Several cities we sell to can't find drivers for their shorter street lines. I'd like us to offer a driverless low-floor tram: it drives itself, but one of their people can sit at the front, watch, stop it or drive it by hand. Cities order a few at a time, about 60 cars a year in all. It carries 11 t of people, with at least 32 seats, and does 65 km/h. Full, it pulls away at 1.2 m/s² on the level, restarts on a 6 in 100 hill and makes an emergency stop at 2.4 m/s². If one electrical unit fails, it must still clear the junction by itself.

The lines fix a lot. Gauge is 1,524 mm, rail heads are 60 mm wide, and curves go down to 18 m radius. Supply is 550 V DC for 288 kW of traction, from a wire 4.2 to 5.8 m up, with a 1 km stretch that has no wire. There are turning loops at both ends, and every stop is on the left. Kerbs are 200 mm above the rail, and I want a step of 200 mm at most from there. In those curves nothing below 2 m height may swing out more than 2.4 m from the track centre. Keep it under 18.5 m long, 25 t empty and 10 t an axle. I want 3.5 m of clear door width in all, no doorway under 650 mm, and a gangway of 550 mm without steps. Doors may close with 150 N at most (EN 14752), and the body must take 200 kN end to end (EN 12663). Streets are salted, and winters reach −25 °C.

Aim for €950,000 a car in material and labour. We're steel fabricators and fitters. Nobody here laminates plastics, and our lathes can't take a tram wheelset.

## Design

**One rigid body in an 18 m curve**

I start with the axle load. At 22 t empty plus 11 t of people the car weighs 33 t. Two axles would carry 16.5 t each, so it needs four, at 8.25 t, in two bogies. An articulated body would follow the curve best, but its joint costs money and floor. I first see whether one stiff body will do. With bogie centres 7,500 apart, each bogie turns asin(3,750 / 18,000) = 12.0 degrees, and I give it 14.5. A square-ended body of this length would swing its corner about 2.6 m from the track centre. If both ends taper in plan like a wedge, that falls to about 2.2 m. So the car is one section, 16.7 m long and single-ended, with all four doorways on the left.

**Fitting an aisle between the springs**

All heights here are above the rail head. The doorstep is at 370, the floor at 420, and the aisle rises to 480 over the bogies. The wheels are 620 across, so everything tall must stand beside the aisle. From the centre line outward there is half an aisle, 350; the body bolster's leg, out to 430, which swings to 484 at full swivel; the bogie bolster's upright plate, 505 to 545; and then the coil springs, from 560. The body rests on a slewing ring in that dropped bolster, under the aisle.

The same stack places the drive. Between the wheels, a gear case would swing under the aisle: with a radius of 158 it reaches 468, and the aisle plate's underside is at 472, so the first bump would drive one into the other. Outside the wheels the case has room up to the podium at 692. The motor lies lengthwise beside it. Its middle is within 20 mm of the line of the arm pivots, so the axle feels little of its weight.

Each axle has a 72 kW motor giving 360 N m. A bought 2.43 bevel reducer and our own 21/60 spur stage make 6.94 to 1. At 96 % efficiency that is 2,400 N m rated, and I allow 4,000 peak. Four axles then pull 4 × 4,000 / 0.31 = 52 kN. That gives 1.56 m/s² full, or about 1.4 after drag and spinning masses. At peak the reducer passes 4,000 × 21 / 60 = 1,400 N m of its 1,500. The teeth see 4,000 / 0.12 = 33 kN on a 70 mm face, so gear and pinion are 20MnCr5, hobbed and case-hardened. Wheels and axles are bought, because our lathes can't take them.

Each bogie has four coils of 563 N/mm. Half the payload, 54 kN, would sink them 24 mm of the 30 available. A hollow rubber spring inside each coil joins in after 10 mm, and the load then takes 16. The radius arms are 80 mm plate, flame-cut and milled. At 480 a year that suits us better than patterns and a foundry.

For stopping, four spring-applied callipers clamp with 45 kN. With a pad friction of 0.35 at 140 mm radius they brake with about 57 kN at the rails. Four 60 kN track magnets add some 36 kN at a friction of 0.15. Together that is 2.8 m/s².

**Frame and skin**

Aluminium extrusions would save weight that the 25 t limit doesn't ask for, and they need dies of their own. I weld the frame from sawn S355 hollow sections and cut plate. The hard place is over the bogies, where the stringers stop. There the wheel housings' inner walls become 15 mm girders, with knees that come down the cross members in line with the stringers. I estimate 130 MPa in the knees at 200 kN.

The side skin is 3 mm aluminium 5052 on elastic beads 3 mm thick. The longest panel, 2,856 mm, moves 0.8 mm against the steel at each end over 50 K, which the bead takes in shear. The curved ends would normally be laminate. As we don't laminate, they are aluminium blanks stretched over tools and trimmed. Metal blinds radar, so the three radars look through polycarbonate windows 2.4 mm thick, two half waves at 77 GHz.

**Doors**

Inward-folding doors would sweep standing room. Sliding plug leaves move 80 out and then along the side, about 100 above the kerb. Their frames are welded 6063 sections with bonded glass. The operators are bought units that hold the closing force to 150 N. A roller in a channel steadies each leaf's lower part, and a bolt holds its lower leading corner when it is shut.

**Current, and nobody at the controls**

Each bogie has its own inverter, so one failure leaves 26 kN at peak. A full car on the 6 % hill needs 33,000 × 9.81 × 0.06 = 19 kN plus drag. There are two pantographs, either of which can feed the car. Folded, the head lies at about 3.87 m, and at full height it reaches 5.9 m. The upper frame is aluminium, to keep the moving end light. For the stretch without wire I fit a 30 kWh battery. A kilometre uphill takes about 6 kWh at the wheels; the size comes from the 150 kW that it must deliver.

The heavy cases stand on the roof, since there is no room under a low floor. I place them so that their moments nearly cancel: 165 kg m remain, which moves 22 kg from one bogie to the other.

Two lidars, three radars and nine cameras feed a computer under the desk. From 65 km/h the car stops in 68 m at 2.4 m/s², and the lidars see 200 m. A normally energised loop runs through the desk's stop button, the four emergency handles and the computer's watchdog. When it opens, main breaker and battery drop out and all brakes apply.

The tail has no lidar, so the computer mustn't reverse the car. A contact in the controller's handle is wired to both inverters past the computer, and they take a reverse command only while someone holds it.

Motor leads come down inside the four pipes that drain the roof, and hang with slack for full swivel. Brake hoses hang in bows too, above the swing of the gear cases.

**Building and servicing it**

The frame is welded, blasted and painted while the bogies are built aside. The body is lowered onto them and the rings are bolted through hatches in the aisle. Floors and seats go in while the sides are open, then door operators and ceiling. Leaves, skin and glass follow, then the roof cases and the end panels. Sanders and brake units hang under trays, and are changed from the pit.

**Check against the brief**

- Payload 11 t: met for drive and springs, which sink about 18 of their 30 mm at the rear with a full saloon; brakes and body frame are to be tested. Seats: met, 36.
- Speed: not shown. At 65 km/h the motors turn at 3,860 rpm, twice their rated 1,900; the makers of motor and reducer have to confirm that, or the ratio must change. Pull-away: met on paper, 1.4 m/s². Hill start: met, also on one inverter, but only for a short pull.
- Clearing a junction after a failure: met for an inverter or a pantograph; missed for some units that the car has only once, such as main breaker, driving computer, the sensors' network switch and the cab's fuse panel. It needs a second computer that can take over driving and watchdog, a spare each for switch and fuse panel, and a feed from the battery to the inverters past the main breaker, which the safety loop still cuts. What the failure of each other unit stops has to be worked out and put right too, and all this adds mass and cost.
- Emergency stop: 2.8 m/s² with assumed friction; to be tested.
- Gauge, 550 V and 288 kW: met. Curve: met, 12.0 of 14.5 degrees. Swing: met, about 2.2 m.
- Wire heights: met; the contact force, which I estimate at 60 to 90 N, is to be tested. Wireless kilometre: met, with under 10 of the 30 kWh, losses and heating included.
- Step from the kerb: met, 170 mm. Length: met, 16.7 m.
- Empty mass: 22 t is a budget, to be weighed. Axle load: met if that holds, 8.25 t with an even load, and about 8.8 t at the rear with a full saloon, whose middle lies some 0.7 m behind the car's.
- Door width: met, 4.0 m in all, the narrowest 723 mm. Gangway: width met, 628 mm between the poles and 612 between their feet; it is without steps only once the hatches are flush.
- Driving by itself, closing force, −25 °C and salt, and the 200 kN end load: to be tested.
- Cost: not costed; material and hours have to be priced against the €950,000. The steel frame, bought motors and reducers, and pieces that serve both sides or both ends are there for it.

Some weak spots remain, and four of them must go: the hatches' edges, the blind spot behind the tail, the sagging ceiling and the lack of a wheelchair board. The ramps in aisle and doorways slope 11 to 12 %, and there is no board for a wheelchair at the kerb: a folding one must be added at a double doorway, and the cities asked which slopes they allow. Twenty-four seats stand on podiums 220 above the aisle. The pivot hatches stand 5 mm proud of the aisle floor, and their screw heads 4 mm more, where people can trip; both must be sunk flush, and still leave room to reach the ring's screws. The 2 mm ceiling panels sag by over 10 mm across their width under the air duct, and need stiffeners on top that pass between the roof bows. The pinion's bearing is the shortest-lived in the gear case, at an estimated 420,000 km of continuous rated torque. The car can't reverse without a person, but the mirrors and the nine cameras miss the track right behind it. That person needs a camera at the tail. Its seat on the curved panels, its lead and its port on the network switch have to be worked out, and whether its view is enough, with salt on its dome, has to be tested.

The model below doesn't have the junction's spare units, their battery feed, the flush hatches, the tail camera, the wheelchair board or the ceiling's stiffeners yet. It can't be released, with or without a driver, until they are in and the other failures are put right.

design.py (build123d, millimetres) builds the pieces and their assembly, and ends with product, the parts list, where each made piece names the folder of its shop programs. Part 1 of 7:

FILE: design.py
"""One-section low-floor tram with a self-driving kit. It runs toward -y; its doors are on +x."""
import math
from functools import cache, cached_property

from build123d import *


# ---------------------------------------------------------------- main sizes
HALF_WIDTH = 1250
HALF_SIDE = 6120                # from the car's middle to the end of its straight side
BOGIE_Y = 3750
RAIL_Z = 20
SKIRT_Z, BELT_Z, SILL_Z, GUTTER_Z, BAND_Z = 220, 650, 1115, 2620, 2970
DOUBLE_DOOR = (900, 2320)       # doorways, from the car's middle
SINGLE_DOOR = (5180, 6040)
THRESHOLD_Z, FLOOR_Z, AISLE_Z, PODIUM_Z, ROOF_Z = 390, 440, 500, 720, 2920  # floor levels
SKIN_T, GLASS_T, BOND = 3, 5, 0.15  # panel, pane, film of adhesive between two panels of one metal
SEAM, BEAD, BEAD_W = 6, 3, 20   # an elastic bead lies under every pane, and between aluminium and steel
EDGE_BREAK = 0.5                # radius on the cut edges of skirts, arches, valances and the side panels beside them, sanded before painting
SKIN_X = HALF_WIDTH - GLASS_T   # inner face of the side's panes and panels
WALL_X = SKIN_X - BEAD          # outer face of the steel frame

# ---------------------------------------------------------------- materials and finishes
S355, S235, C45, PIN_STEEL, GEAR_STEEL = "structural steel S355", "mild steel S235", "steel C45", "alloy steel 42CrMo4", "case-hardening steel 20MnCr5"
STAINLESS, ALU_SHEET, ALU_BAR, ALU_PROFILE = "stainless steel 304", "aluminium 5052-H32", "aluminium 6061-T6", "aluminium 6063-T6"
YELLOW, RED, BLACK, CHARCOAL = "#f0c020 paint", "#c8241a paint", "#111214 paint", "#34363b paint"
GREY, LIGHT, UNDER, CRIMSON = "#7d8287 paint", "#d5d7d6 paint", "#222326 paint", "#b3202a paint"
TINTED = "#20262a clear"

PIECES, COPIES, NAMES = {}, {}, {}


def piece(**entry):
    """Enters the piece of a make_ function in the parts list."""
    def enter(make):
        name = make.__name__[5:].replace("_", " ").capitalize()
        PIECES[name] = entry if "bought" in entry else {"folder": make.__name__[5:], **entry}
        make = cache(make)
        make.title = name
        return make
    return enter


def made(material, finish, **more):
    return piece(material=material, finish=finish, **more)


def bought(what, finish, kg, material="steel", **more):
    return piece(bought=what, finish=finish, material=material, grams=round(kg * 1000), **more)


def adhesive(kg):
    """A bead shears by 1 mm at most when panel and frame warm by 50 K, a third of its thickness; it also takes up the frame's distortion."""
    return bought(f"bead of elastic one-part adhesive for vehicle glazing, {BEAD} thick", "black rubber", kg, "polyurethane rubber")


def copies(make, *places, use=None):
    """The piece at each place: a location, a point, or a list of them. use: what joins and steps call these copies, where one piece serves in several places."""
    flat = [p for group in places for p in (group if isinstance(group, list) else [group])]
    new, earlier = [make().moved(p if isinstance(p, Location) else Pos(*p)) for p in flat], COPIES.setdefault(make.title, [])
    NAMES.setdefault(use or make.title, []).extend(f"{make.title}-{len(earlier) + k + 1}" for k in range(len(new)))
    earlier.extend(new)
    return new


# ---------------------------------------------------------------- features
ADD, CUT, KEEP = Mode.ADD, Mode.SUBTRACT, Mode.INTERSECT
BOTH = (1, -1)
HERE, TURNED = Location(), Rot(0, 0, 180)


def xyz(axis, along, u=0, v=0):
    """A point from its place along an axis and on the two other axes, in the order x, y, z."""
    return Vector({"x": (along, u, v), "y": (u, along, v), "z": (u, v, along)}[axis])


def rounded(corners):
    """A closed wire through corners (point, radius)."""
    ends, edges = [], []
    for k, (p, r) in enumerate(corners):
        a, b = (corners[k - 1][0] - p).normalized(), (corners[(k + 1) % len(corners)][0] - p).normalized()
        half = math.radians(a.get_angle(b)) / 2
        ends.append((p + a * (r / math.tan(half)), p + b * (r / math.tan(half))) if r else (p, p))
        if r:
            edges.append(Edge.make_three_point_arc(ends[-1][0], p + (a + b).normalized() * (r / math.sin(half) - r), ends[-1][1]))
    edges += [Edge.make_line(ends[k - 1][1], ends[k][0]) for k in range(len(ends)) if (ends[k - 1][1] - ends[k][0]).length > 1e-6]
    return Wire(edges)


def prism(axis, start, end, outline, mode=ADD, r=0):
    """Extrudes an outline of corners (u, v) or (u, v, radius) along an axis."""
    sketch = Face(rounded([(xyz(axis, start, *c[:2]), c[2] if len(c) > 2 else r) for c in outline]))
    extrude(sketch, end - start, dir=xyz(axis, 1), mode=mode)


def rect(u0, u1, v0, v1):
    return [(u0, v0), (u1, v0), (u1, v1), (u0, v1)]


def mirrored(half):
    """A whole outline from its half at positive u."""
    return [*half, *[(-c[0], *c[1:]) for c in half[::-1] if c[0]]]


def block(x0, x1, y0, y1, z0, z1, mode=ADD, r=0, axis="z"):
    x, y, z = sorted((x0, x1)), sorted((y0, y1)), sorted((z0, z1))
    along, u, v = {"x": (x, y, z), "y": (y, x, z), "z": (z, x, y)}[axis]
    prism(axis, *along, rect(*u, *v), mode, r)


def rounds(axis, start, end, d, spots=((0, 0),), mode=ADD):
    """Bosses of one diameter along an axis."""
    add([Solid.make_cylinder(d / 2, abs(end - start), Plane(xyz(axis, min(start, end), *s), z_dir=xyz(axis, 1))) for s in spots], mode=mode)


def holes(axis, start, end, d, spots=((0, 0),)):
    rounds(axis, start, end, d, spots, CUT)


def spun(axis, profile, at=(0, 0), mode=ADD):
    """Revolves a profile of corners (diameter, along) or (diameter, along, radius)."""
    sketch = Face(rounded([(xyz(axis, c[1], at[0] + c[0] / 2, at[1]), c[2] if len(c) > 2 else 0) for c in profile]))
    revolve(sketch, Axis(xyz(axis, 0, *at), xyz(axis, 1)), mode=mode)


def circle_of(count, d, first=0, at=(0, 0)):
    return [(at[0] + d / 2 * math.cos(math.radians(first + 360 * k / count)), at[1] + d / 2 * math.sin(math.radians(first + 360 * k / count))) for k in range(count)]


def corners_of(u, v):
    return [(u, v), (-u, v), (-u, -v), (u, -v)]


def shifted(spots, by):
    return [(x + by[0], y + by[1]) for x, y in spots]


def strip(line, t, r):
    """The section of sheet of thickness t, left of a line of corners (u, v) or (u, v, radius), bent to the inner radius r."""
    ways = [(Vector(*b[:2]) - Vector(*a[:2])).normalized() for a, b in zip(line, line[1:])]
    near, far = [], []
    for k, (u, v, *own) in enumerate(line):
        a, b, inner = ways[max(k - 1, 0)], ways[min(k, len(ways) - 1)], own[0] if own else r
        shift, turn = Vector(-a.Y - b.Y, a.X + b.X) * (t / (1 + a.dot(b))), a.cross(b).Z
        inner, outer = (inner, inner + t) if abs(turn) > 1e-9 else (0, 0)
        near.append((u, v, outer if turn > 0 else inner))
        far.append((u + shift.X, v + shift.Y, inner if turn > 0 else outer))
    return near + far[::-1]


def folded(axis, start, end, line, t, r):
    prism(axis, start, end, strip(line, t, r))


def bore_along(d, middle, way, length=40):
    add(Solid.make_cylinder(d / 2, length, Plane(Vector(middle) - Vector(way) * (length / 2), z_dir=way)), mode=CUT)


def turned(profile, drilled=()):
    """A round piece about z, from corners (diameter, z)."""
    with BuildPart() as p:
        spun("z", profile)
        for d, spots in drilled:
            holes("z", -500, 500, d, spots)
    return p.part


def ring(bore, d, length):
    return turned(rect(bore, d, 0, length))


def plate(outline, t, drilled=(), windows=(), r=0):
    """A flat piece on z = 0; drilled: (diameter, spots); windows: outlines."""
    with BuildPart() as p:
        prism("z", 0, t, outline, r=r)
        for window in windows:
            prism("z", 0, t, window, CUT, r=min(2 * t, 10))
        for d, spots in drilled:
            holes("z", 0, t, d, spots)
    return p.part


def dressed(panel):
    """A panel whose cut edges a hand can reach: they are rounded on both of its faces."""
    with BuildPart() as p:
        add(panel)
        cuts = [face for face in p.faces() if min(edge.length for edge in face.edges()) < 2 * SKIN_T]
        fillet([edge for face in cuts for edge in face.edges() if edge.length > 2 * SKIN_T], EDGE_BREAK)
    return p.part


def hollow_bar(section, length, start=(0, 0), end=(0, 0)):
    """A rectangular hollow section (x, y, wall) or a tube (d, wall) along z from 0; its cuts rise by the angles given toward x and y."""
    spare = 2 * max(section) * any((*start, *end))
    with BuildPart() as p:
        with BuildSketch(Plane.XY.offset(-spare)):
            if len(section) == 3:
                w, h, wall = section
                RectangleRounded(w, h, 2 * wall)
                RectangleRounded(w - 2 * wall, h - 2 * wall, wall, mode=CUT)
            else:
                Circle(section[0] / 2)
                Circle(section[0] / 2 - section[1], mode=CUT)
        extrude(amount=length + 2 * spare)
        if spare:
            for z, (a, b), keep in ((0, start, Keep.TOP), (length, end, Keep.BOTTOM)):
                split(bisect_by=Plane((0, 0, z), z_dir=(-math.tan(math.radians(a)), -math.tan(math.radians(b)), 1)), keep=keep)
    return p.part


def bent_tube(d, wall, corners, r):
    """A tube, or with no wall a rod, through corners in space, bent to the centre-line radius r."""
    with BuildPart() as p:
        with BuildLine() as path:
            FilletPolyline(*corners, radius=r)
        with BuildSketch(Plane(corners[0], z_dir=Vector(corners[1]) - Vector(corners[0]))):
            Circle(d / 2)
            if wall:
                Circle(d / 2 - wall, mode=CUT)
        sweep(path=path.wire())
    return p.part


def handed(part):
    with BuildPart() as p:
        add(mirror(part, Plane.YZ, mode=Mode.PRIVATE))
    return p.part


def at(origin, z=(0, 0, 1), x=None):
    """The place of a piece from its origin and the directions of its own z and x."""
    return Plane(origin, x_dir=x or ((0, 1, 0) if abs(Vector(z).normalized().X) > 0.99 else (1, 0, 0)), z_dir=z).location


def each(outer, *inner):
    """Every inner place within every outer one."""
    inner = [p for group in inner for p in (group if isinstance(group, list) else [group])]
    return [o * (p if isinstance(p, Location) else Pos(*p)) for o in outer for p in inner]


def along_x(x, y, z):
    return at((x, y, z), (1, 0, 0), (0, 1, 0))


def along_y(x, y, z):
    return at((x, y, z), (0, 1, 0), (1, 0, 0))


def across(y, x=0, z=0):
    """A plate drawn in x and z, whose thickness runs from y toward -y."""
    return at((x, y, z), (0, -1, 0), (1, 0, 0))


def flipped(z, t, x=0, y=0):
    """A flat piece at the height z, and the same piece turned over on the other side of the centre line."""
    return [Pos(x, y, z), Pos(-x, y, z + t) * Rot(0, 180, 0)]


class Strut:
    """A sawn bar from a to b, whose ends lie in planes square to one direction."""

    def __init__(self, a, b, square_to):
        a, b, n = Vector(a), Vector(b), Vector(square_to)
        plane = Plane(a, x_dir=n.cross(b - a), z_dir=b - a)
        self.length, self.place = (b - a).length, plane.location
        self.cut = (0, math.degrees(math.atan(-n.dot(plane.y_dir) / n.dot(plane.z_dir))))

    def part(self, section):
        return hollow_bar(section, self.length, self.cut, self.cut)


# ---------------------------------------------------------------- standard parts
# Every screw in a tapped hole is set with thread locker, which is not drawn
HEXAGON = {8: (13, 5.3, 6.8), 10: (16, 6.4, 8.4), 12: (18, 7.5, 10.8), 16: (24, 10, 14.8), 20: (30, 12.5, 18)}  # across flats, head, nut
CLEAR = {3: 3.4, 5: 5.5, 6: 6.6, 8: 9, 10: 11, 12: 13.5, 16: 17.5, 20: 22}
WIDE_CLEAR = {6: 7, 10: 12}     # ISO 273 coarse, where the screws of one piece stand a metre or more apart
PITCH = {3: 0.5, 5: 0.8, 6: 1, 8: 1.25, 10: 1.5, 12: 1.75, 16: 2, 20: 2.5}


def hex_bolt(d, length):
    with BuildPart() as p:
        prism("z", 0, HEXAGON[d][1], circle_of(6, HEXAGON[d][0] / math.cos(math.pi / 6)))
        rounds("z", -length, 0, d)
    return p.part


def hex_nut(d):
    return plate(circle_of(6, HEXAGON[d][0] / math.cos(math.pi / 6)), HEXAGON[d][2], [(d, [(0, 0)])])


def lock_nut(d):
    with BuildPart() as p:
        add(hex_nut(d))
        spun("z", rect(d, 0.9 * HEXAGON[d][0], HEXAGON[d][2], {8: 9.2, 10: 11.4, 12: 14.4, 16: 19.6}[d]))
    return p.part


def cap_screw(d, length):
    with BuildPart() as p:
        rounds("z", 0, d, {3: 5.5, 5: 8.5, 6: 10, 8: 13, 10: 16, 12: 18, 16: 24}[d])
        rounds("z", -length, 0, d)
        prism("z", 0.45 * d, d, circle_of(6, 0.9 * d), CUT)
    return p.part


def button_screw(d, length):
    with BuildPart() as p:
        spun("z", [(0, -length), (d, -length), (d, 0), (1.75 * d, 0), (1.75 * d, 0.1 * d), (d, 0.55 * d), (0, 0.55 * d)])
        prism("z", 0.2 * d, d, circle_of(6, 0.72 * d), CUT)
    return p.part


CIRCLIP = {20: (19, 1.2, 1.3), 50: (47, 2, 2.15)}        # DIN 471: groove, thickness, groove's width
CIRCLIP_LUG = {20: (4, 2.6, 3.6), 50: (6.9, 5.1, 7)}     # lug, ring's width, gap


def circlip(d):
    (groove, t, _), (lug, back, gap) = CIRCLIP[d], CIRCLIP_LUG[d]
    with BuildPart() as p:
        rounds("z", 0, t, groove + 1.6 * back, [(0, 0.2 * back)])
        block(-gap / 2 - lug, gap / 2 + lug, -groove, -0.3 * groove, 0, t)
        rounds("z", 0, t, groove + 2 * lug, mode=KEEP)
        holes("z", 0, t, groove)
        block(-gap / 2, gap / 2, -groove, 0, 0, t, CUT)
    return p.part


def circlip_of(d, grams):
    groove, t, width = CIRCLIP[d]
    return piece(bought=f"shaft circlip DIN 471 {d} x {t}, groove {groove} x {width}", material="spring steel", finish="blackened spring steel", grams=grams)


def pin_profile(d, grip):
    """A pin with its head on z = 0, a press seat under that and, after the grip, a circlip groove to DIN 471."""
    groove, _, width = CIRCLIP[d]
    (shank, seat), head, end = (d - 0.05, d + 0.05) if d < 30 else (d - 0.2, d + 0.1), d / 4, grip + width + d / 5
    return [(0, head), (1.4 * d - 2, head), (1.4 * d, head - 1), (1.4 * d, 0), (seat, 0), (seat, -8.5), (shank, -9.5), (shank, -grip), (groove, -grip), (groove, -grip - width),
            (shank, -grip - width), (shank, 1 - end), (shank - 2, -end), (0, -end)]


def headed_pin(d, grip):
    return turned(pin_profile(d, grip))


def clip_on(d, grip, pins):
    return each(pins, (0, 0, -grip - CIRCLIP[d][1] - 0.05))


KEYS = {36: (10, 3.3), 40: (12, 3.3)}       # DIN 6885: width, depth in the hub


def key_section(d, degrees=0, keyway=False):
    """The outline of a shaft's key, or of the keyway in its hub, on the shaft's axis."""
    width, depth = KEYS[d]
    return [tuple(Vector(*corner).rotate(Axis.Z, degrees))[:2] for corner in rect(0, d / 2 + depth - 0.3 * (not keyway), -width / 2, width / 2)]


def tapped(d, axis, start, end, spots):
    """The threads of a bought unit, for its entry in the parts list."""
    return [{"male": False, "d": d, "pitch": PITCH[d], "from": list(xyz(axis, start, *s)), "to": list(xyz(axis, end, *s))} for s in spots]


def share(items, k, count):
    """The kth of so many equal shares of a list."""
    return items[k * len(items) // count:(k + 1) * len(items) // count]


ENDS = [HERE, TURNED]           # what the car has twice, turned about its middle
X, Y, Z = Vector(1, 0, 0), Vector(0, 1, 0), Vector(0, 0, 1)


# ================================================================ cab and tail: the lofting nets
# Each row is a height and, from the centre line round to the doorway, (x, distance beyond the straight side).
CAB_NET = [
    (220, [(0, 2105), (330, 2090), (600, 1950), (840, 1750), (1070, 1490), (1180, 1100), (1230, 550), (1250, 0)]),
    (650, [(0, 2145), (330, 2115), (600, 1980), (850, 1740), (1075, 1480), (1180, 1100), (1230, 550), (1250, 0)]),
    (1100, [(0, 2150), (330, 2115), (600, 1990), (840, 1710), (1070, 1470), (1180, 1100), (1230, 550), (1250, 0)]),
    (1550, [(0, 2060), (330, 2025), (630, 1910), (850, 1660), (1070, 1450), (1180, 1090), (1230, 550), (1250, 0)]),
    (2100, [(0, 1880), (350, 1850), (700, 1750), (900, 1570), (1090, 1400), (1185, 1070), (1230, 550), (1250, 0)]),
    (2550, [(0, 1700), (370, 1680), (760, 1600), (950, 1480), (1110, 1330), (1195, 1020), (1231, 520), (1250, 0)]),
    (2880, [(0, 1560), (380, 1545), (780, 1480), (980, 1400), (1125, 1270), (1200, 970), (1232, 495), (1250, 0)]),
    (3020, [(0, 1490), (380, 1475), (770, 1420), (970, 1350), (1110, 1220), (1190, 930), (1227, 480), (1245, 0)]),
    (3270, [(0, 1310), (360, 1295), (720, 1250), (900, 1190), (1020, 1070), (1075, 820), (1090, 430), (1090, 0)]),
    (3450, [(0, 980), (330, 970), (650, 950), (820, 920), (920, 830), (965, 640), (975, 330), (975, 0)]),
    (3460, [(0, 520), (280, 520), (540, 510), (690, 490), (770, 430), (810, 330), (820, 170), (820, 0)])]
TAIL_NET = [
    (220, [(0, 2250), (300, 2240), (560, 2160), (760, 1930), (930, 1550), (1090, 1050), (1200, 520), (1250, 0)]),
    (650, [(0, 2340), (300, 2325), (560, 2230), (760, 1990), (930, 1580), (1090, 1060), (1200, 520), (1250, 0)]),
    (1100, [(0, 2320), (300, 2305), (570, 2220), (770, 1980), (935, 1570), (1090, 1060), (1200, 520), (1250, 0)]),
    (1550, [(0, 2200), (310, 2185), (600, 2110), (790, 1900), (950, 1520), (1095, 1040), (1200, 520), (1250, 0)]),
    (2100, [(0, 1970), (330, 1955), (650, 1900), (830, 1720), (980, 1400), (1110, 970), (1205, 468), (1250, 0)]),
    (2550, [(0, 1700), (350, 1690), (700, 1650), (880, 1500), (1020, 1240), (1130, 870), (1210, 416), (1250, 0)]),
    (2880, [(0, 1440), (360, 1430), (730, 1400), (910, 1280), (1050, 1060), (1150, 750), (1215, 364), (1250, 0)]),
    (3020, [(0, 1300), (360, 1295), (730, 1270), (910, 1170), (1050, 970), (1145, 690), (1210, 350), (1245, 0)]),
    (3270, [(0, 1000), (350, 995), (700, 980), (870, 910), (970, 770), (1040, 550), (1075, 280), (1090, 0)]),
    (3450, [(0, 640), (330, 640), (650, 630), (820, 590), (910, 510), (955, 370), (970, 190), (975, 0)]),
    (3460, [(0, 300), (280, 300), (540, 295), (690, 285), (770, 250), (810, 190), (820, 100), (820, 0)])]


def spline_point(points, t):
    """The cubic B-spline of these control points, which runs straight on past its ends."""
    last = len(points) - 1
    if not 0 <= t <= last:
        k = 0 if t < 0 else last - 1
        return [a + (b - a) * (t - k) for a, b in zip(points[k], points[k + 1])]
    k = min(int(t), last - 1)
    f, b, c = t - k, points[k], points[k + 1]
    a = points[k - 1] if k else [2 * p - q for p, q in zip(b, c)]
    d = points[k + 2] if k + 2 <= last else [2 * q - p for p, q in zip(b, c)]
    w = ((1 - f) ** 3, 3 * f ** 3 - 6 * f * f + 4, -3 * f ** 3 + 3 * f * f + 3 * f + 1, f ** 3)
    return [sum(x * y for x, y in zip(w, column)) / 6 for column in zip(a, b, c, d)]


class Skin:
    """The smooth outside of one end. A place on it is (column, row) of its net, with column 0 on the centre line."""

    def __init__(self, net, way):
        self.way = way
        self.rows = [[(side * x, way * (HALF_SIDE + d), z) for side, part in ((-1, row[:0:-1]), (1, row)) for x, d in part] for z, row in net]

    @cache
    def column(self, u):
        return [spline_point(row, u + 7) for row in self.rows]

    def point(self, u, v):
        return Vector(*spline_point(self.column(u), v))

    def slopes(self, u, v):
        return (self.point(u + 0.005, v) - self.point(u - 0.005, v)) * 100, (self.point(u, v + 0.005) - self.point(u, v - 0.005)) * 100

    def normal(self, u, v):
        du, dv = self.slopes(u, v)
        return du.cross(dv).normalized() * -self.way

    def under(self, u, v, depth):
        return self.point(u, v) - self.normal(u, v) * depth

    def level(self, u, z, depth):
        """The point of column u at the height z."""
        low, high = -0.2, 9
        for _ in range(22):
            v = (low + high) / 2
            low, high = (v, high) if self.under(u, v, depth).Z < z else (low, v)
        return self.under(u, v, depth)


CAB, TAIL = Skin(CAB_NET, -1), Skin(TAIL_NET, 1)
PANEL_DEPTH, MASK_DEPTH = GLASS_T - SKIN_T, GLASS_T + BOND   # outer faces of panels and of the black mask behind them
RADOME_T, RADOME_ROWS, RADAR_ROWS = 2.4, (1.76, 2.09), (1.81, 2.055)


def ramp(t, a, b):
    f = min(max((t - a) / (b - a), 0), 1)
    return f ** 3 * (10 - 15 * f + 6 * f * f)


def both_sides(half):
    """A panel's outline from its half; a list within it is a smooth seam."""
    flip = lambda c: [flip(p) for p in c[::-1]] if isinstance(c, list) else (-c[0], c[1])
    return [*half, *[flip(c) for c in half[::-1]]]


class Panel:
    """A piece of the skin, drawn square to its pull. outline and windows: corners and smooth seams on the net; drilled: (diameter, column, row, direction);
    relief: how far it is sunk at a place; swing: turns the pull off its mean normal; width: only a rim so wide is left; fit: how closely its faces follow the skin."""

    def __init__(self, skin, outline, depth=PANEL_DEPTH, thick=SKIN_T, windows=(), drilled=(), relief=None, seam=SEAM, grid=(7, 7), swing=0, width=0, fit=0.02):
        self.skin, self.outline, self.depth, self.thick, self.seam = skin, outline, depth, thick, seam
        self.windows, self.drilled, self.relief, self.grid, self.swing, self.width, self.fit = windows, drilled, relief, grid, swing, width, fit

    def point(self, u, v):
        return self.skin.under(u, v, self.depth + (self.relief(abs(u), v) if self.relief else 0))

    def normal(self, u, v):
        return (self.point(u + 0.01, v) - self.point(u - 0.01, v)).cross(self.point(u, v + 0.01) - self.point(u, v - 0.01)).normalized() * -self.skin.way

    def place(self, u, v):
        """Where a fitting is bonded on it."""
        n = self.normal(u, v)
        return at(self.point(u, v) + n * BOND, n, Z.cross(n))

    def seams(self, outline):
        """The outline as runs of places, from corner to corner."""
        items, runs = [c if isinstance(c, list) else [c] for c in outline], []
        for item, after in zip(items, items[1:] + items[:1]):
            for run in (item, [item[-1], after[0]]):
                if run[0] != run[-1]:
                    count = max(4, round((24 if self.relief else 5) * sum(math.dist(a, b) for a, b in zip(run, run[1:]))))
                    runs.append([spline_point(run, (len(run) - 1) * k / count) for k in range(count + 1)])
        return runs

    @cached_property
    def plane(self):
        runs = self.seams(self.outline)
        spots = [s for run in runs for s in run]
        pull = sum((self.skin.normal(*s) for s in spots), Vector()).rotate(Axis.Z, self.swing)
        middle = sum((self.point(*s) for s in spots), Vector()) / len(spots)
        return Plane(middle, x_dir=Z.cross(pull), z_dir=pull)

    def inset(self, outline, by):
        """The seams, moved inward over the skin."""
        runs = self.seams(outline)
        sense = math.copysign(1, sum(a[0] * b[1] - a[1] * b[0] for run in runs for a, b in zip(run, run[1:]))) * -self.skin.way

        def moved(before, spot, after):
            du, dv = self.skin.slopes(*spot)
            a, b = [(du * (q[0] - p[0]) + dv * (q[1] - p[1])).normalized() for p, q in ((before, spot), (spot, after))]
            n = du.cross(dv)
            shift = self.skin.normal(*spot).cross(a + b) * (sense * by / max(1 + a.dot(b), 0.25))
            return spot[0] + shift.cross(dv).dot(n) / n.dot(n), spot[1] + du.cross(shift).dot(n) / n.dot(n)
        chains = [[runs[k - 1][-2], *run, runs[(k + 1) % len(runs)][1]] for k, run in enumerate(runs)]
        return [[moved(*chain[k:k + 3]) for k in range(len(chain) - 2)] for chain in chains]

    def rim(self, outline, by=0):
        """That outline as seen along the pull."""
        flat = lambda s: (lambda p: Vector(p.X, p.Y, -1000))(self.plane.to_local_coords(self.point(*s)))
        return Face(Wire([Edge.make_spline([flat(s) for s in run]) for run in self.inset(outline, by)]))

    def sheet(self, spare=12):
        """The untrimmed shell: two faces through a grid of the skin, and the strips that close it."""
        us, vs = zip(*[s for run in self.inset(self.outline, -spare) for s in run])
        steps = lambda ts, fine: (lambda count: [min(ts) + (max(ts) - min(ts)) * k / count for k in range(count + 1)])(max(8, round(fine * (max(ts) - min(ts)))))
        outer, inner = [], []
        for v in steps(vs, self.grid[1]):
            outer.append([])
            inner.append([])
            for u in steps(us, self.grid[0]):
                p, n = self.point(u, v), self.normal(u, v)
                outer[-1].append(self.plane.to_local_coords(p))
                inner[-1].append(self.plane.to_local_coords(p - n * self.thick))
        faces = [Face.make_surface_from_array_of_points(grid, tol=self.fit, min_deg=3, max_deg=3) for grid in (outer, inner)]
        strips = [Face.make_surface_from_curves(a, b) for a, b in zip(*[face.edges() for face in faces])]
        return Solid(Shell(faces + strips)).fix()

    def bores(self):
        """Its round holes: diameter, middle and direction, in its own coordinates."""
        local = self.plane.to_local_coords
        return [(d, local(self.point(u, v)), (local(self.plane.origin + Vector(way or self.normal(u, v)))).normalized()) for d, u, v, way in self.drilled]

    def part(self):
        shell, rim, windows = self.sheet(), self.rim(self.outline, self.seam / 2), [self.rim(w) for w in self.windows]
        windows += [self.rim(self.outline, self.seam / 2 + self.width)] if self.width else []
        with BuildPart() as p:
            add(shell)
            extrude(rim, 2000, dir=Z, mode=KEEP)
            for window in windows:
                extrude(window, 2000, dir=Z, mode=CUT)
            for d, middle, way in self.bores():
                add(Solid.make_cylinder(d / 2, 4 * d + 100, Plane(middle - way * (2 * d + 50), z_dir=way)), mode=CUT)
        return p.part

    @property
    def left(self):
        return self.plane.location

    @property
    def right(self):
        flip = lambda p: Vector(-p.X, p.Y, p.Z)
        return at(flip(self.plane.origin), flip(self.plane.z_dir), -flip(self.plane.x_dir))


def pane(skin, outline):
    return Panel(skin, outline, -BEAD - BOND, GLASS_T, seam=0)


def bead_of(glass):
    return Panel(glass.skin, glass.outline, GLASS_T - BEAD, BEAD, seam=2, width=BEAD_W)


def radome(skin, outline):
    """A window for radar, flush in its panel and two half waves thick at 77 GHz."""
    return Panel(skin, outline, GLASS_T - RADOME_T, RADOME_T, seam=1)


def mask(skin, outline, **more):
    return Panel(skin, outline, MASK_DEPTH, seam=3, **more)


# ---------------------------------------------------------------- the cab's seams and fittings, as (column, row)
COVER_FOOT, COVER_WAIST, PILLAR_TIP = (0.75, 0), (1.06, 1.13), (1.13, 1.45)
NOSE_FOOT, NOSE_BELT, NOSE_TOP, PILLAR_HEEL = (2.93, 0), (3, 1), (3.24, 1.6), (3.27, 1.97)
STRIP_SEAM = [PILLAR_TIP, (1.6, 1.55), (2.95, 1.92), PILLAR_HEEL]
BROW_SEAM = [(4.4, 10), (4.15, 9.4), (3.6, 8.8), (2.7, 7.85), (2.34, 7.08)]
SCREEN_EDGE = [(1.66, 2.53), (1.8, 3.9), (1.9, 5.28)]
MULLION = 4.93
PILLAR_NECK = [(3.76, 4.9), (4, 4.72)]          # cap and pillar meet behind the mirror
HEAD_LAMPS, HEAD_LAMP_D, NOSE_DIMPLE = [(2.34, 1.1), (2.34, 0.83), (2.34, 0.57)], (76, 96, 66), (1.28, 0.43)
BROW_MARKER, ROOF_CAMERA, CAB_CAMERA, CAB_MARKER = (1.88, 6.75), (3.8, 6.62), (6.35, 2.26), (6.4, 1.63)
MIRROR_ROOTS, MIRROR_LEAD = [(2.87, 5.65), (2.87, 5.25)], (2.55, 5.45)
WIPER_SPOTS, BROW_CAMERA, LIDAR_SPOT = [(-0.2, 2.22), (-0.06, 2.22)], (0, 7.95), (2.6, 9.4)
WIPER_AXIS = -Y
WIPER_HOLES = [(26, *spot, WIPER_AXIS) for spot in WIPER_SPOTS]
FORWARD, UP = (0, -1, 0), (0, 0, 1)
LAMP_SLANT, LAMP_NECK = 40, 0.75                # a head lamp's neck, this share of its lens, goes square through the slanted nose
NECK_WAY = Vector(FORWARD).rotate(Axis.Z, LAMP_SLANT)
CENTRE_LEAD, STRIP_LEAD, SCREEN_LEAD, TAIL_LEAD, LEAD_HOLE = (0, 1.365), (2.3, 1.712), (1.2, 2.47), (1, 1.66), 12     # each lead is potted in its hole under the fitting


def lead_holes(*spots):
    return [(LEAD_HOLE, *spot, None) for spot in spots]


def both_hands(spot):
    return spot, (-spot[0], spot[1])


def chin_lip(u, v):
    return -12 * ramp(u, 2.85, 2.45) * ramp(v, 0.05, 0.2) * ramp(v, 0.34, 0.2)


def lamp_scoop(u, v):
    scoop = 22 * ramp(u, 1.4, 2.25) * ramp(u, 2.85, 2.5) * ramp(v, 0.22, 0.5) * ramp(v, 1.2 + 0.2 * (u - 2) + 0.06, 1.2 + 0.2 * (u - 2) - 0.2)
    dimple = 7 * ramp(math.hypot((u - NOSE_DIMPLE[0]) / 0.19, (v - NOSE_DIMPLE[1]) / 0.13), 1, 0.4)
    crease = 6 * ramp(u, 1.35, 1.65) * ramp(u, 2.15, 1.95) * ramp(v, 0.96, 1.08) * ramp(v, 1.16, 1.08)
    return scoop + dimple - crease + chin_lip(u, v)


def side_swage(u, v):
    crease = 7 * ramp(u, 4.1, 5.2) * ramp(u, 6.1, 5.7) * ramp(abs(v - 1.27 - 0.1 * u), 0.11, 0)
    return -14 * ramp(u, 3.3, 4.4) * ramp(u, 6.9, 5.6) * ramp(v, 1.04, 1.28) * ramp(v, 1.75, 1.3) - crease


def brow_slot(u, v):
    return 16 * ramp(u, 1.5, 1.2) * ramp(v, 6.3, 6.6) * ramp(v, 7.6, 7.3)


NOSE_RADOME, TAIL_RADOME = radome(CAB, rect(-0.46, 0.46, *RADOME_ROWS)), radome(TAIL, rect(-0.3, 0.3, *RADOME_ROWS))
CAB_APRON = mask(CAB, both_sides([(0.9, 1.2), (1.06, 1.06), (1.82, 1.23), (1.76, 2.4), SCREEN_EDGE[0]]), windows=[rect(-0.42, 0.42, *RADAR_ROWS)], drilled=WIPER_HOLES + lead_holes(CENTRE_LEAD, SCREEN_LEAD))
CAB_HEADER = mask(CAB, both_sides([(1.57, 5.8), (2.1, 5.8), (2.36, 7.1), (2.5, 7.8)]), relief=brow_slot, grid=(20, 26), fit=0.03, drilled=lead_holes(*both_hands(BROW_MARKER)))
CORNER_MASK = mask(CAB, [(1.82, 1.23), (3.2, 1.52), (3.3, 0.9), (MULLION, 0.9), (MULLION, 7.4), (2.42, 7.4), (2.36, 7.1), (2.1, 5.8), (1.57, 5.8), SCREEN_EDGE[::-1], (1.76, 2.4)],
                   windows=[[(2.1, 2.6), (3, 2.78), (3.55, 4.88), (2.35, 5.1)], [(3.66, 2.55), (4.83, 2.72), (4.83, 4.95), (4.52, 4.95), (4.2, 4.6)]],
                   drilled=lead_holes(MIRROR_LEAD, ROOF_CAMERA, STRIP_LEAD))
SIDE_MASK = mask(CAB, [(MULLION, 0.9), (7, 0.9), (7, 7.4), (MULLION, 7.4)], windows=[rect(5.02, 6.03, 2.92, 3.91), rect(5.02, 6.03, 3.97, 4.98)], drilled=lead_holes(CAB_MARKER, CAB_CAMERA), swing=7)
WINDSCREEN = pane(CAB, both_sides([(0.9, 2.35), [(1.78, 2.41), (1.96, 3.9), (2.1, 6.08)]]))
CORNER_PANE = pane(CAB, [(2.02, 2.52), (3.1, 2.71), (3.66, 4.93), (2.28, 5.16)])
CAB_SIDE_PANE = pane(CAB, [(3.5, 2.42), (6.15, 2.82), (6.15, 5.08), (4.46, 5.08), (4.08, 4.62)])
BROW = Panel(CAB, both_sides([(0.78, 7.58), (1.53, 7.14), BROW_SEAM[::-1]]), drilled=[(124, side * LIDAR_SPOT[0], LIDAR_SPOT[1], UP) for side in BOTH] + lead_holes(BROW_CAMERA))
BROW_BLADE = Panel(CAB, both_sides([(1.4, 6.72), (1.62, 7.05), (1.48, 7.1), (1.34, 6.95)]), seam=0)
CAB_CAP = Panel(CAB, [BROW_SEAM, [BROW_SEAM[-1], (2.75, 6.9), (3.25, 6.3), (3.5, 5.8), PILLAR_NECK[0]], [PILLAR_NECK[1], (4.3, 5.15), (4.75, 5.55), (5.6, 6.17), (6.3, 6.5), (7, 6.62)], (7, 10)], drilled=lead_holes(ROOF_CAMERA))
CAB_PILLAR = Panel(CAB, [PILLAR_NECK[0], (3.2, 2.45), (1.19, 1.66), STRIP_SEAM, [PILLAR_HEEL, (3.4, 2.5), (3.66, 3.58), PILLAR_NECK[1]]])
NOSE_CHEEK = Panel(CAB, [COVER_WAIST, NOSE_TOP, STRIP_SEAM[::-1]], drilled=lead_holes(STRIP_LEAD))
NOSE_CORNER = Panel(CAB, [COVER_FOOT, NOSE_FOOT, NOSE_BELT, NOSE_TOP, COVER_WAIST], relief=lamp_scoop, grid=(30, 48), fit=0.1, drilled=[(LAMP_NECK * d + 0.25, *spot, NECK_WAY) for d, spot in zip(HEAD_LAMP_D, HEAD_LAMPS)])
NOSE_SCREW = (0.72, 1.03)                       # the cover comes off to unfold the coupler
NOSE_COVER = Panel(CAB, both_sides([COVER_FOOT, COVER_WAIST, (1.1, 1.37), (0.5, 1.31)]), relief=chin_lip, grid=(7, 48), drilled=[(CLEAR[8], *spot, None) for spot in both_hands(NOSE_SCREW)])
NOSE_HATCH = Panel(CAB, both_sides([(0.55, 1.58), (0.66, 1.64), (0.89, 2.33)]), windows=[NOSE_RADOME.outline], drilled=WIPER_HOLES)
CAB_FLANK = Panel(CAB, [NOSE_BELT, (7, 1), (7, 2.03), [(6.4, 2.04), (4.82, 1.89), NOSE_TOP]], relief=side_swage, grid=(8, 60), fit=0.08, drilled=lead_holes(CAB_MARKER))
CAB_SKIRT = Panel(CAB, [NOSE_FOOT, (7, 0), (7, 1), NOSE_BELT])
CENTRE_STRIP = Panel(CAB, both_sides([(0.5, 1.32), (1.08, 1.38), (1.1, 1.47), (0.5, 1.41)]), -8, 8 + GLASS_T, seam=2)
SIDE_STRIP = Panel(CAB, [(1.62, 1.49), (2.96, 1.84), (2.96, 1.93), (1.6, 1.58)], -10, 10 + PANEL_DEPTH - BOND, seam=2)
MIRROR_PAD = Panel(CAB, rect(2.68, 3.06, 5.18, 5.76), 0, GLASS_T, seam=0)

# ---------------------------------------------------------------- the tail's seams and fittings
BUMPER_FOOT, BUMPER_TOP, TAIL_PILLAR_TIP = (2.45, 0), (1.78, 1.08), (2, 1.08)
SHIELD_SEAM = [(4.4, 10), (3.9, 9.3), (3.1, 8.6), (2.36, 7.1), (2.08, 5.5), (1.93, 3.7), (1.72, 2.15)]
SHIELD_FOOT = [SHIELD_SEAM[-1], (1.66, 1.65), (1.15, 1.32), (0.4, 1.28)]
TAIL_ARCH = [TAIL_PILLAR_TIP, (2.2, 2.3), (2.6, 3.7), (3.45, 5), (5, 6), (7, 6.62)]
TAIL_LAMPS, TAIL_MARKER, BUMPER_SCREW = [(1.34, 1.76), (0.66, 1.56)], (2.85, 6.8), (0.94, 0.76)


def bumper_shield(u, v):
    return -14 * ramp(u, 1.8, 1.15) * ramp(v, 0.1, 0.5) * ramp(v, 1.12, 0.88)


TAIL_APRON = mask(TAIL, both_sides([(1.5, 0.9), (1.5, 2.35)]), windows=[rect(-0.25, 0.25, *RADAR_ROWS)], drilled=lead_holes(*both_hands(TAIL_LEAD)))
TAIL_HEADER = mask(TAIL, both_sides([(1.85, 5.2), (2, 7.4)]))
TAIL_MASK = mask(TAIL, [(1.5, 0.9), (2.8, 0.9), (2.8, 2.3), [(2.6, 2.6), (2.85, 3.7), (3.7, 4.9), (4.3, 5.3)], (4.3, 7.4), (2, 7.4), (1.85, 5.2), (1.5, 2.35)], drilled=lead_holes(TAIL_MARKER))
TAIL_SILL_MASK = mask(TAIL, [(2.8, 0.9), (7, 0.9), (7, 2.3), (2.8, 2.3)], drilled=lead_holes(CAB_MARKER))
TAIL_HEAD_MASK = mask(TAIL, [(4.3, 5.3), (7, 5.3), (7, 7.4), (4.3, 7.4)])
TAIL_WINDOW = pane(TAIL, both_sides([[(1.69, 2.17), (1.9, 3.7), (2.05, 5.48)]]))
TAIL_SIDE_PANE = pane(TAIL, [(6.98, 2.05), [(6.98, 6.54), (5.02, 5.94), (3.5, 4.97)], [(3.5, 4.97), (2.66, 3.7), (2.27, 2.35)], (3, 2.05)])
TAIL_CROWN = Panel(TAIL, both_sides([SHIELD_SEAM[3::-1]]))
TAIL_VISOR = Panel(TAIL, both_sides(SHIELD_SEAM[4:2:-1]))     # the crown is parted here to fit the sheet
TAIL_LAMP_PANEL = Panel(TAIL, both_sides([SHIELD_FOOT[::-1]]), windows=[TAIL_RADOME.outline], drilled=lead_holes(*both_hands(TAIL_LEAD)))
TAIL_CAP = Panel(TAIL, [SHIELD_SEAM[:4], SHIELD_SEAM[4], TAIL_ARCH[3:], (7, 10)], drilled=lead_holes(TAIL_MARKER))
TAIL_PILLAR = Panel(TAIL, [SHIELD_SEAM[4:], SHIELD_FOOT, (0, 1.28), (0, 1.08), TAIL_ARCH[:4]])
TAIL_BUMPER = Panel(TAIL, both_sides([BUMPER_FOOT, BUMPER_TOP]), relief=bumper_shield, grid=(12, 36), drilled=[(CLEAR[8], *spot, None) for spot in both_hands(BUMPER_SCREW)])
TAIL_SKIRT = Panel(TAIL, [BUMPER_FOOT, (7, 0), (7, 1), (2.2, 1.08), BUMPER_TOP])
TAIL_FLANK = Panel(TAIL, [(2.2, 1.08), (7, 1), (7, 2.03), [(3.6, 2.03), (2.9, 2.03), (2.35, 1.75), (2.07, 1.12)]], drilled=lead_holes(CAB_MARKER))
TAIL_CLUSTER = Panel(TAIL, [[(1.58, 1.92), (1.5, 1.62), (1.05, 1.42), (0.36, 1.4)], [(0.36, 1.4), (0.45, 1.68), (1.1, 1.92), (1.58, 1.92)]], -4, 4 + PANEL_DEPTH - BOND, seam=0)


@made(ALU_SHEET, BLACK)
def make_cab_apron():
    return CAB_APRON.part()


@made(ALU_SHEET, BLACK)
def make_cab_header():
    return CAB_HEADER.part()


@made(ALU_SHEET, BLACK)
def make_corner_mask_left():
    return CORNER_MASK.part()


@made(ALU_SHEET, BLACK)
def make_corner_mask_right():
    return handed(make_corner_mask_left())


@made(ALU_SHEET, BLACK)
def make_side_mask_left():
    return SIDE_MASK.part()


@made(ALU_SHEET, BLACK)
def make_side_mask_right():
    return handed(make_side_mask_left())


@made(ALU_SHEET, CHARCOAL)
def make_brow():
    return BROW.part()


@made(ALU_SHEET, CHARCOAL)
def make_brow_blade():
    return BROW_BLADE.part()


@made(ALU_SHEET, YELLOW)
def make_cab_pillar_left():
    return CAB_PILLAR.part()


@made(ALU_SHEET, YELLOW)
def make_cab_pillar_right():
    return handed(make_cab_pillar_left())


@made(ALU_SHEET, RED)
def make_nose_cheek_left():
    return NOSE_CHEEK.part()


@made(ALU_SHEET, RED)
def make_nose_cheek_right():
    return handed(make_nose_cheek_left())


@made(ALU_SHEET, RED)
def make_nose_corner_left():
    return NOSE_CORNER.part()


@made(ALU_SHEET, RED)
def make_nose_corner_right():
    return handed(make_nose_corner_left())


@made(ALU_SHEET, BLACK)
def make_nose_cover():
    return NOSE_COVER.part()


@made(ALU_SHEET, BLACK)
def make_nose_hatch():
    return NOSE_HATCH.part()


@made(ALU_SHEET, RED)
def make_cab_flank_left():
    return CAB_FLANK.part()


@made(ALU_SHEET, RED)
def make_cab_flank_right():
    return handed(make_cab_flank_left())


@made(ALU_SHEET, RED)
def make_cab_skirt_left():
    return dressed(CAB_SKIRT.part())


@made(ALU_SHEET, RED)
def make_cab_skirt_right():
    return handed(make_cab_skirt_left())


@made(ALU_SHEET, BLACK)
def make_tail_apron():
    return TAIL_APRON.part()


@made(ALU_SHEET, BLACK)
def make_tail_header():
    return TAIL_HEADER.part()


@made(ALU_SHEET, BLACK)
def make_tail_mask_left():
    return TAIL_MASK.part()


@made(ALU_SHEET, BLACK)
def make_tail_mask_right():
    return handed(make_tail_mask_left())


@made(ALU_SHEET, BLACK)
def make_tail_sill_mask_left():
    return TAIL_SILL_MASK.part()


@made(ALU_SHEET, BLACK)
def make_tail_sill_mask_right():
    return handed(make_tail_sill_mask_left())


@made(ALU_SHEET, BLACK)
def make_tail_head_mask_left():
    return TAIL_HEAD_MASK.part()


@made(ALU_SHEET, BLACK)
def make_tail_head_mask_right():
    return handed(make_tail_head_mask_left())


@made(ALU_SHEET, CHARCOAL)
def make_tail_crown():
    return TAIL_CROWN.part()


@made(ALU_SHEET, CHARCOAL)
def make_tail_visor():
    return TAIL_VISOR.part()


@made(ALU_SHEET, CHARCOAL)
def make_tail_lamp_panel():
    return TAIL_LAMP_PANEL.part()


@made(ALU_SHEET, YELLOW)
def make_tail_pillar_left():
    return TAIL_PILLAR.part()


@made(ALU_SHEET, YELLOW)
def make_tail_pillar_right():
    return handed(make_tail_pillar_left())


@made(ALU_SHEET, RED)
def make_tail_bumper():
    return TAIL_BUMPER.part()


@made(ALU_SHEET, YELLOW)
def make_tail_skirt_left():
    return dressed(TAIL_SKIRT.part())


@made(ALU_SHEET, YELLOW)
def make_tail_skirt_right():
    return handed(make_tail_skirt_left())


@made(ALU_SHEET, RED)
def make_tail_flank_left():
    return TAIL_FLANK.part()


@made(ALU_SHEET, RED)
def make_tail_flank_right():
    return handed(make_tail_flank_left())


def radome_of(panel):
    """The formed shell, trimmed square to fit its window."""
    shell, room = panel.sheet(), panel.rim(panel.outline, 1.2).bounding_box()
    with BuildPart() as p:
        add(shell)
        block(room.min.X, room.max.X, room.min.Y, room.max.Y, -100, 100, KEEP)
    return p.part


@made("PC", "#111214 plastic")
def make_nose_radome():
    return radome_of(NOSE_RADOME)


@made("PC", "#34363b plastic")
def make_tail_radome():
    return radome_of(TAIL_RADOME)


@bought("curved laminated windscreen, heated, 24 V 700 W", "clear", 30, "glass")
def make_windscreen():
    return WINDSCREEN.part()


@bought("curved toughened corner pane, left", "clear", 6, "glass")
def make_corner_pane_left():
    return CORNER_PANE.part()


@bought("curved toughened corner pane, right", "clear", 6, "glass")
def make_corner_pane_right():
    return handed(make_corner_pane_left())


@bought("curved toughened cab side pane, left", "clear", 14, "glass")
def make_cab_side_pane_left():
    return CAB_SIDE_PANE.part()


@bought("curved toughened cab side pane, right", "clear", 14, "glass")
def make_cab_side_pane_right():
    return handed(make_cab_side_pane_left())


@bought("curved toughened rear window", TINTED, 25, "glass")
def make_tail_window():
    return TAIL_WINDOW.part()


@bought("curved toughened rear side pane, left", TINTED, 35, "glass")
def make_tail_side_pane_left():
    return TAIL_SIDE_PANE.part()


@bought("curved toughened rear side pane, right", TINTED, 35, "glass")
def make_tail_side_pane_right():
    return handed(make_tail_side_pane_left())


@adhesive(2.9)
def make_glazing_bead():
    """The beads under the eight panes of cab and tail are laid in one go, and count as one piece."""
    middle, left = [[bead.part().moved(bead.left) for bead in map(bead_of, panes)] for panes in ((WINDSCREEN, TAIL_WINDOW), (CORNER_PANE, CAB_SIDE_PANE, TAIL_SIDE_PANE))]
    with BuildPart() as p:
        add(left)
        mirror(about=Plane.YZ)
        add(middle)
    return p.part


@bought("sealed LED running light 24 V 8 W", "white plastic", 0.4, "PC")
def make_centre_light_strip():
    return CENTRE_STRIP.part()


@bought("sealed LED running light 24 V 5 W, left", "white plastic", 0.3, "PC")
def make_side_light_strip_left():
    return SIDE_STRIP.part()


@bought("sealed LED running light 24 V 5 W, right", "white plastic", 0.3, "PC")
def make_side_light_strip_right():
    return handed(make_side_light_strip_left())


@made(ALU_SHEET, YELLOW)
def make_cab_cap_left():
    return CAB_CAP.part()


@made(ALU_SHEET, YELLOW)
def make_cab_cap_right():
    return handed(make_cab_cap_left())


@made(ALU_SHEET, YELLOW)
def make_tail_cap_left():
    return TAIL_CAP.part()


@made(ALU_SHEET, YELLOW)
def make_tail_cap_right():
    return handed(make_tail_cap_left())


# ================================================================ the welded body frame
PILLAR, SILL, CROSS, RAIL, CANT, BOW, POST = (60, 80, 6), (120, 100, 8), (60, 200, 8), (60, 60, 5), (60, 120, 6), (60, 80, 6), (50, 50, 5)
WALL_IN, WALL_MID, SILL_IN = WALL_X - PILLAR[0], WALL_X - PILLAR[0] / 2, WALL_X - SILL[0]
PLY_T, ROOF_T, HOUSING_T, GIRDER_T, JAMB = 15, 3, 8, 15, (60, 40, 4)
DECK_Z = FLOOR_Z - PLY_T
FRAME_Z = DECK_Z - CROSS[1]
STEP_Z, CANT_Z, ARCH_BEAM_Z, HEAD_RAIL_Z = FRAME_Z + SILL[1], ROOF_Z - CANT[1], 670, 2625
PILLAR_Y = [DOUBLE_DOOR[0] - 40, DOUBLE_DOOR[1] + 40, SINGLE_DOOR[0] - 40, SINGLE_DOOR[1] + 40]
BAY_HALF = BOGIE_Y - PILLAR_Y[1] - PILLAR[1] / 2        # between the pillars beside a bogie
CROSS_Y = [0, PILLAR_Y[0], BOGIE_Y - 1420, BOGIE_Y + 1420, HALF_SIDE - CROSS[0] / 2]

STRINGER_X, RAMP_X = 330, 750
AISLE_HALF, AISLE_FLAT, HOUSING_HALF = 350, 900, 1400
PODIUM_UNDER = PODIUM_Z - HOUSING_T
ROOF_PITCH, ROOF_TOP = 2 * HALF_SIDE / 12, ROOF_Z + ROOF_T
LONG_RAIL = 2 * HALF_SIDE / 3
ROOF_RAIL, ROOF_RAIL_X, BOLT_PITCH = (60, 25), 550, 340
MOUNT_Z = ROOF_TOP + ROOF_RAIL[1]
RISER_X, RISER_D = 1130, 70                            # where the looms go down from the roof to a bogie, and the roof drains
RISER_HOLE, RISER_DRIP = RISER_D + 6.3, 5
PIVOT_Z, PIVOT_T, PIVOT_HALF, LEG_X, ARM_Z, BEAM_T, WEB_Y, BOLSTER_WEB_T = 385, 20, 270, 430, 615, 12, 215, 50
RING_PCD, HATCH_PCD, HATCH_T = (400, 520), 500, 5
RING_D, RING_SEAT, SEAT_PLAY, DOWEL_D = (460, 560), 5, 0.2, 12      # the slewing ring's rings are piloted in seats that are milled after welding, and clocked by dowels
RING_DOWELS, PIVOT_TOOLING = [(0, pcd / 2) for pcd in RING_PCD], corners_of(350, 100)
BOGIES = [Pos(0, -BOGIE_Y, 0), Pos(0, BOGIE_Y, 0)]
SEAT_X, SEAT_ROWS, SEAT_BOLT, SEAT_FOOT_T = 780, (-380, 305, 1020), (170, 100), 10
SEAT_BOLTS = corners_of(*SEAT_BOLT)             # 3 kN on a backrest pull each of two with 6.3 kN
HANDRAIL_X, HANDRAIL_Y, FOOT_BOLT, POLE_AT = 410, 1360, 35, (STRINGER_X, 770)
POLE_PAD = (24, FOOT_BOLT + 14)
BEARER, BEARER_L, BEARER_X = (60, 100, 8), 600, STRINGER_X + CROSS[0] / 2
TAIL_SEAT, FLOOR_STEP = (410, 1080), PILLAR_Y[0] + CROSS[0] / 2
frame_part = made(S355, UNDER)


def spans(k):
    """Start and length of the stringers between two cross members."""
    return CROSS_Y[k] + CROSS[0] / 2, CROSS_Y[k + 1] - CROSS_Y[k] - CROSS[0]


def stringers(k, *xs):
    return each(ENDS, [along_y(s * x, spans(k)[0], FRAME_Z + CROSS[1] / 2) for x in xs for s in BOTH])


def rails(span, heights, sides=BOTH, ends=BOTH):
    return [along_y(s * WALL_MID, min(e * span[0], e * span[1]), z) for s in sides for e in ends for z in heights]


def bar_between(span):
    return hollow_bar(RAIL, span[1] - span[0])


MIDDLE_BAY = (PILLAR[1] / 2 - PILLAR_Y[0], PILLAR_Y[0] - PILLAR[1] / 2)
HALF_BAYS = [(BOGIE_Y - BAY_HALF, BOGIE_Y - RAIL[0] / 2), (BOGIE_Y + RAIL[0] / 2, BOGIE_Y + BAY_HALF)]


@frame_part
def make_centre_sill():
    return hollow_bar(SILL, 2 * (BOGIE_Y - BAY_HALF))


@frame_part
def make_end_sill():
    return hollow_bar(SILL, HALF_SIDE - BOGIE_Y - BAY_HALF)


@frame_part
def make_cross_member():
    return hollow_bar(CROSS, 2 * SILL_IN)


@frame_part
def make_middle_stringer():
    return hollow_bar(CROSS, spans(0)[1])


@frame_part
def make_long_stringer():
    return hollow_bar(CROSS, spans(1)[1])


@frame_part
def make_short_stringer():
    return hollow_bar(CROSS, spans(3)[1])


@frame_part
def make_long_ledger():
    return hollow_bar(BEARER, spans(1)[1])


@frame_part
def make_short_ledger():
    return hollow_bar(BEARER, spans(3)[1])


def ledgers(k):
    """They carry the floor's edge where there is no doorway."""
    return [along_y(-SILL_IN - BEARER[0] / 2, y, DECK_Z - BEARER[1] / 2) for y in (spans(k)[0], -sum(spans(k)))]


def bearer(length, bolts=()):
    with BuildPart() as p:
        add(hollow_bar(BEARER, length))
        if bolts:
            holes("y", 0, BEARER[1], 8, [(0, z) for z in bolts])
    return p.part


def bearers(x, *ys):
    """From x outward, on both sides."""
    return [at((s * x, y, DECK_Z - BEARER[1] / 2), X * s, Y * s) for y in ys for s in BOTH]


@frame_part
def make_floor_bearer():
    return bearer(BEARER_L)


@frame_part
def make_seat_bearer():
    return bearer(WALL_IN - 5 - BEARER_X, [SEAT_X + x - BEARER_X for x in (-SEAT_BOLT[0], SEAT_BOLT[0])])


@frame_part
def make_tail_seat_bearer():
    return bearer(BEARER_L, [TAIL_SEAT[0] + SEAT_BOLT[0] - BEARER_X, *[BEARER_L / 2 + s * (TAIL_SEAT[0] - SEAT_BOLT[0]) for s in BOTH]])


@frame_part
def make_door_pillar():
    return hollow_bar(PILLAR, CANT_Z - STEP_Z)


@frame_part
def make_arch_beam():
    return hollow_bar(CANT, 2 * BAY_HALF)


@frame_part
def make_window_pillar():
    return hollow_bar(RAIL, CANT_Z - ARCH_BEAM_Z - CANT[1] / 2)


@frame_part
def make_middle_rail():
    return bar_between(MIDDLE_BAY)


@frame_part
def make_window_rail():
    return bar_between(HALF_BAYS[0])


@frame_part
def make_double_bay_rail():
    return bar_between(DOUBLE_DOOR)


@frame_part
def make_single_bay_rail():
    return bar_between(SINGLE_DOOR)


def jambs(width):
    """The middles of posts that stand against the pillars, in the bays that have no door."""
    return [s * y for door in (DOUBLE_DOOR, SINGLE_DOOR) for y in (door[0] + width / 2, door[1] - width / 2) for s in BOTH]


@frame_part
def make_pane_post():
    """The pane of a blind bay laps it, and so is bonded on all four edges."""
    return hollow_bar(JAMB, HEAD_RAIL_Z - SILL_Z - RAIL[1])


@frame_part
def make_cant_rail():
    return hollow_bar(CANT, LONG_RAIL)


@frame_part
def make_roof_bow():
    return hollow_bar(BOW, 2 * WALL_IN)


ROOF_OUTLINE = rect(10 - WALL_X, WALL_X - 10, 0, ROOF_PITCH)


@made(S235, GREY)
def make_roof_sheet():
    return plate(ROOF_OUTLINE, ROOF_T)


@made(S235, GREY)
def make_pierced_roof_sheet():
    return plate(ROOF_OUTLINE, ROOF_T, [(RISER_D, [(s * RISER_X, BOGIE_Y - 3 * ROOF_PITCH) for s in BOTH])])


# The saloon's air conditioner blows down through the middle port, and draws back through the outer two.
PORT_HALF, PORT_X, PORT_Y, CURB_T, CURB_UP = (80, 400), (-380, 0, 380), -ROOF_PITCH / 2, 3, 15
PORTS = [Pos(x, PORT_Y, 0) for x in PORT_X]


@made(S235, GREY)
def make_ported_roof_sheet():
    return plate(ROOF_OUTLINE, ROOF_T, windows=[shifted(corners_of(*PORT_HALF), (x, -PORT_Y)) for x in PORT_X])
